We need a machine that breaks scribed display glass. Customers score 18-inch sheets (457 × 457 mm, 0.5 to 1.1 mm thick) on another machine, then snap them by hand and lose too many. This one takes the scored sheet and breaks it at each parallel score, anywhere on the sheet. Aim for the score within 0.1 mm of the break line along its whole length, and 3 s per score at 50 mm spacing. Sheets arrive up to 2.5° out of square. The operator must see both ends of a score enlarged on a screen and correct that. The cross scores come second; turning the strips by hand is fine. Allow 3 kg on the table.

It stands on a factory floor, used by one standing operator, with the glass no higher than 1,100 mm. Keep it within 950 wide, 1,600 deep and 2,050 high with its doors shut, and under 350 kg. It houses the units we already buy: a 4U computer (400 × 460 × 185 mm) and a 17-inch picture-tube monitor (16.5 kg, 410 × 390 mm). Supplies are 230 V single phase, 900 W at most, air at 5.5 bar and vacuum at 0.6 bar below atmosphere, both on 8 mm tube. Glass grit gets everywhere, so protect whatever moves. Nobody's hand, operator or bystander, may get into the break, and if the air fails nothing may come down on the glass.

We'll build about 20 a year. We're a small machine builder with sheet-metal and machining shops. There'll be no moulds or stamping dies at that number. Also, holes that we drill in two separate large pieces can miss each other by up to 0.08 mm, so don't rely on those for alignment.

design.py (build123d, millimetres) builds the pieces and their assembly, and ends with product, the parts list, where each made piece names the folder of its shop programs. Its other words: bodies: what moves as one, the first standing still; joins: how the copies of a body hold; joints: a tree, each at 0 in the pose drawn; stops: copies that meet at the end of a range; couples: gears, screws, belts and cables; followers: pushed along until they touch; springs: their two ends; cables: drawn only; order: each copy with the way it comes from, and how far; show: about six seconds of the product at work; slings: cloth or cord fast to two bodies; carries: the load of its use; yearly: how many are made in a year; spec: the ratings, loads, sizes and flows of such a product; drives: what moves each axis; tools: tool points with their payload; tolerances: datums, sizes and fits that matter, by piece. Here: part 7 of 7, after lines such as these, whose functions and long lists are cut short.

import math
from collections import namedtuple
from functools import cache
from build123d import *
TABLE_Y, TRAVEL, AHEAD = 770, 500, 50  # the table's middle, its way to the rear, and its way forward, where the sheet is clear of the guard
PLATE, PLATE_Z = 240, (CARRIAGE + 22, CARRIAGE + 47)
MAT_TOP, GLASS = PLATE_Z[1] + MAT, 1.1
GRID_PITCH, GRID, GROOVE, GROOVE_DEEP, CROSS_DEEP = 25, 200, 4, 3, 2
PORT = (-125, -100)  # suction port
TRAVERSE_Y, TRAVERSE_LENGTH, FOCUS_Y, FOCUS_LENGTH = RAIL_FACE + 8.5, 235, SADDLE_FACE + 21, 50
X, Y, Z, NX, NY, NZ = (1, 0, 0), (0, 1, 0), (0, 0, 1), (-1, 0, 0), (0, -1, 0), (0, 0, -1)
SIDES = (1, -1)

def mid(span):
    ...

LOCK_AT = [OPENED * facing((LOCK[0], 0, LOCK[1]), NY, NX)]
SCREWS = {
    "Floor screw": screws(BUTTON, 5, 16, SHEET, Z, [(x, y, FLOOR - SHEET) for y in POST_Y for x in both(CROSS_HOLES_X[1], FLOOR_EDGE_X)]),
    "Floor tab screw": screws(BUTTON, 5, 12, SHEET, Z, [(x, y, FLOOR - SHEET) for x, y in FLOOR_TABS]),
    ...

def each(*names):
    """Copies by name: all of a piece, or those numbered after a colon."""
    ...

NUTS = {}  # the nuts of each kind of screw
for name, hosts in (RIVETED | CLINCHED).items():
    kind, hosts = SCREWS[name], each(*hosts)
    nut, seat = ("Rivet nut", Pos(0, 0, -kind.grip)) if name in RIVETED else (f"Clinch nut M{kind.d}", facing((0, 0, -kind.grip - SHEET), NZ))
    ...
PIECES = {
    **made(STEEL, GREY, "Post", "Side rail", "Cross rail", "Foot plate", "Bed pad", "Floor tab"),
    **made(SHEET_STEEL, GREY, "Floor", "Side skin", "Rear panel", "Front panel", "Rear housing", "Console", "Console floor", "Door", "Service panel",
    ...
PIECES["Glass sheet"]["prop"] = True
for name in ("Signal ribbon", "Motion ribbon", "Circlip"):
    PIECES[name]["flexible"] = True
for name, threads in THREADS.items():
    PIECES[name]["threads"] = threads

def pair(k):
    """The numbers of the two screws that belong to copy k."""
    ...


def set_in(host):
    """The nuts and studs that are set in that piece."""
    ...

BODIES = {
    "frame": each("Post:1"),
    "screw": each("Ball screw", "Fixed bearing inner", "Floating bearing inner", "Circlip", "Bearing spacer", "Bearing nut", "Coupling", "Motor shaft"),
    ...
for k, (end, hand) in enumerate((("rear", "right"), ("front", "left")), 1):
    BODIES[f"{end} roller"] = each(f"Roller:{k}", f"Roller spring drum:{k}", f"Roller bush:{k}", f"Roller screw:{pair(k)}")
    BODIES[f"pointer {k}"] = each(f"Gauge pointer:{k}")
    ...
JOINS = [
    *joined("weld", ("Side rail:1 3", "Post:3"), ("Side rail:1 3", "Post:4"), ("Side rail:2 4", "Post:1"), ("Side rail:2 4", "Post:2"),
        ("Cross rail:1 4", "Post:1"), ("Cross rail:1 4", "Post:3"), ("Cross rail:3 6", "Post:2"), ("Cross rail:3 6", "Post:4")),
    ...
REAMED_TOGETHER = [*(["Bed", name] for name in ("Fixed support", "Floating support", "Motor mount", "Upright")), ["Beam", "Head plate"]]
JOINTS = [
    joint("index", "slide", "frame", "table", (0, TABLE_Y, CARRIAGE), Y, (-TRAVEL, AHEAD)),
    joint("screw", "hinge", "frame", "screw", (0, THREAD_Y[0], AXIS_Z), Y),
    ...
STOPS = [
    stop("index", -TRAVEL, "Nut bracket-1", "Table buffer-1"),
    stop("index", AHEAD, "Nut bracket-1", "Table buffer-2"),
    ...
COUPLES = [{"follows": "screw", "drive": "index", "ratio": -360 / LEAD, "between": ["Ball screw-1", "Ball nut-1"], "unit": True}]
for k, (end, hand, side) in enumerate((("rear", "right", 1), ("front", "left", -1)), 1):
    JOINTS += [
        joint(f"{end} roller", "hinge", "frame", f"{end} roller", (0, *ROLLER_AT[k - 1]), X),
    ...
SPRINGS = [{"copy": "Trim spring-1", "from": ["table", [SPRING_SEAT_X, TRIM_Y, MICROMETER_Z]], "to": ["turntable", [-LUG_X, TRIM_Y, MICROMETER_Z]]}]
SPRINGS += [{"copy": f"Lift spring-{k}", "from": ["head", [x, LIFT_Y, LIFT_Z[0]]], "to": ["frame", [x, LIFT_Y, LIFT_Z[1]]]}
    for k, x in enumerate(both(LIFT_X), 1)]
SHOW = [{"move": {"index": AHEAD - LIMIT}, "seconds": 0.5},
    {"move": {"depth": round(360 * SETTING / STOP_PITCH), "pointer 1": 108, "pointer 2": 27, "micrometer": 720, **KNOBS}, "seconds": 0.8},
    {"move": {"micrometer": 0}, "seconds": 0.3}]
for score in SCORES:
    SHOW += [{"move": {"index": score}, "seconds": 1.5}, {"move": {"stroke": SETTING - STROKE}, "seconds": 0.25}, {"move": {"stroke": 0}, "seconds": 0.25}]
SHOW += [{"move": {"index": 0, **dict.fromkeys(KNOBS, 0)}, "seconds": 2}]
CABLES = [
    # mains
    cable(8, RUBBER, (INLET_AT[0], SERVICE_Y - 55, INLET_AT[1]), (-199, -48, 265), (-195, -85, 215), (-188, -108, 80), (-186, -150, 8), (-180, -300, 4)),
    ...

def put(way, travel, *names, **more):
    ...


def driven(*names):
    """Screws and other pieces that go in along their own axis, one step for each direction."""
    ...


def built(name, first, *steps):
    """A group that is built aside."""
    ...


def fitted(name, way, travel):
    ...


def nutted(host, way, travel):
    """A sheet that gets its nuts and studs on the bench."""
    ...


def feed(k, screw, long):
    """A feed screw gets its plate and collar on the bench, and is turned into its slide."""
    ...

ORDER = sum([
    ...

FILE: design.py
    # optics
    *(
        built(
            f"optics {k}", f"Optics bracket:{k}", put(Y, 30, f"Optics rail:{k}"), driven(f"Optics rail screw:{pair(k)}", f"Rail handle:{k}"),
                put(NY, 30, f"Light source:{k}"), driven(f"Light source screw:{pair(k)}"),
            put((side, 0, 0), 200, f"Saddle:{k}"), put((side, 0, 0), 200, f"Gib:{k}"),
                put((side, 0, 0), 200, f"Slide felt:{2 * k - 1}"), put((-side, 0, 0), 200, f"Slide felt:{2 * k}"), driven(f"Gib screw:{pair(k)}", f"Saddle stop:{pair(k)}", f"Saddle lock:{k}"),
                feed(k, f"Traverse screw:{k}", TRAVERSE_LENGTH),
            put(Z, 100, f"Lens holder:{k}"), put(Z, 100, f"Gib:{k + 2}"),
                put(NZ, 100, f"Slide felt:{2 * k + 3}"), put(Z, 100, f"Slide felt:{2 * k + 4}"), driven(f"Gib screw:{pair(k + 2)}", f"Focus stop:{pair(k)}", f"Focus lock:{k}"),
                feed(k + 2, f"Focus screw:{k}", FOCUS_LENGTH),
            put(NZ, 220, f"Lens:{k}", f"Ring lamp:{k}"), driven(f"Lens screw:{k}"), put(Z, 20, f"Camera:{k}"),
        ) + fitted(f"optics {k}", Y, 250)
        for k, side in enumerate(SIDES, 1)
    ),
    put(NY, 30, "Bracket strip", "Tie base"), driven("Strip screw"),
    # shelf
    built(
        "shelf", "Shelf", driven(*set_in("Shelf")), driven("Earth washer:4", "Earth tag:4", "Earth nut:4"), put(Z, 20, "Shelf grommet", "Cord grommet"),
            put(Z, 50, "Optics supply"), driven("Supply screw"), put(NY, 50, "Lamp switch housing", "Lamp switch rocker"), put(NY, 50, "Shelf fuse holder"),
            put(Y, 40, "Fuse holder nut:3"),
        put(NZ, 30, "Right skirt", "Left skirt"), driven("Skirt screw"), put(NY, 30, "Fascia"), driven("Fascia screw"),
    ),
    fitted("shelf", Z, 200), driven("Shelf screw"), put(Z, 150, "Box lid"), driven("Lid screw"), driven("Side grommet:1 2 3 4"), put(Z, 150, "Monitor"),
        put(NY, 80, "Monitor plugs"), put(NY, 30, "Head cover"), put(NY, 20, "Head cover strip"), driven("Head cover screw", "Head strip screw"),
    # skins
    nutted("Console floor", Y, 100), driven("Console floor screw"), put(Y, 60, "Front panel"), driven("Front panel screw", "Front lip screw"),
    built("skin", "Side skin:1", [{"put": each(NUTS["Jamb screw"]), "path": [[15, 0, 0], [0, 60, 0], [-100, 0, 0]]}]), fitted("skin", X, 120),
        put(NX, 120, "Side skin:2"), driven("Skin screw", "Hole plug"), put(NY, 200, "Rear housing"),
    built(
        "console", "Console", put(Z, 30, "Keyboard"), driven("Keyboard screw"), put(Z, 60, "Stop button body", "Stop button head"),
            put(NZ, 30, "Stop button nut"), put(NZ, 30, "Stop button contacts"),
        *(put(Z, 60, f"{name} button barrel", f"{name} button button") + put(NZ, 30, f"{name} button nut") + put(NZ, 30, f"{name} button blocks")
            for name in ("Start", "Reset")),
    ),
    fitted("console", Z, 200), driven("Housing screw", "Console screw"),
    built("door", "Door", put(-LOCK_AT[0].z_axis.direction, 30, "Door baffle"), driven(*set_in("Door")), driven("Door buffer", "Door buffer screw"),
        put(LOCK_AT[0].z_axis.direction, 50, "Lock barrel", "Lock plug"),
        put(-LOCK_AT[0].z_axis.direction, 50, "Lock nut"), put(-LOCK_AT[0].z_axis.direction, 20, "Lock cam"), driven("Cam screw"),
        put(SCREWS["Door screw"].places[0].z_axis.direction, 30, "Hinge fixed leaf", "Hinge moving leaf"), driven("Door screw")),
    fitted("door", NY, 100), driven("Jamb screw"),
    built("guard", "Guard", put(NY, 20, "Guard magnet"), driven("Magnet screw"), put(Y, 20, "Guard bar"), driven("Guard tie screw")),
    fitted("guard", X, 700), driven("Guard screw", "Guard bar screw"), put(NY, 60, "Mains plug"), put(Y, 800, "Glass sheet"),
], [])

product = {
    "name": "Breaking machine for scribed glass",
    "yearly": 20,
    "pieces": PIECES,
    "bodies": BODIES,
    "joins": JOINS,
    "tolerances": {"together": REAMED_TOGETHER},
    "joints": JOINTS,
    "stops": STOPS,
    "couples": COUPLES,
    "followers": [{"joint": "trim", "between": ["Trim lug-1", "Micrometer spindle-1"], "toward": -1}],
    "springs": SPRINGS,
    "slings": [["Rear cover-1", "rear roller", "table"], ["Front cover-1", "front roller", "table"]],  # their spring rollers wind them up as the table moves
    "drives": [
        {"joint": "index", "by": ["Motor stator-1", "Motor shaft-1"], "rated": 450, "peak": 900, "speed": 100, "brake": False},  # 0.4 N m at 1200 rpm and 0.8 at 600, on a lead of 5
        # bore 63 at 4 and at 5 bar. The springs, less the head's weight, take 150; the rest bends the sheet on its mat to 43 and 55 MPa at the score
        {"joint": "stroke", "by": ["Cylinder body-1", "Cylinder rod-1"], "rated": 1250, "peak": 1560, "speed": 150, "brake": False},
    ],
    "tools": [{"on": "Mat-1", "at": [0, TABLE_Y, MAT_TOP], "payload_kg": 3}],
    "cables": CABLES,
    "order": ORDER,
    "show": SHOW,
    "carries": [{"on": ["Mat-1"], "newtons": 1560}, {"on": ["Shelf-1"], "newtons": 200}],
    "spec": {
        "grams": 295000,
        "volts": 230,
        "watts": 900,
        "flows": [{"of": "air", "bar": -0.6, "in": [GRID, TABLE_Y + GRID, mid((PLATE_Z[1], MAT_TOP))], "out": [PORT[0], TABLE_Y + PORT[1], PLATE_Z[0] - 1],
            "bore": 2}],
    },
}
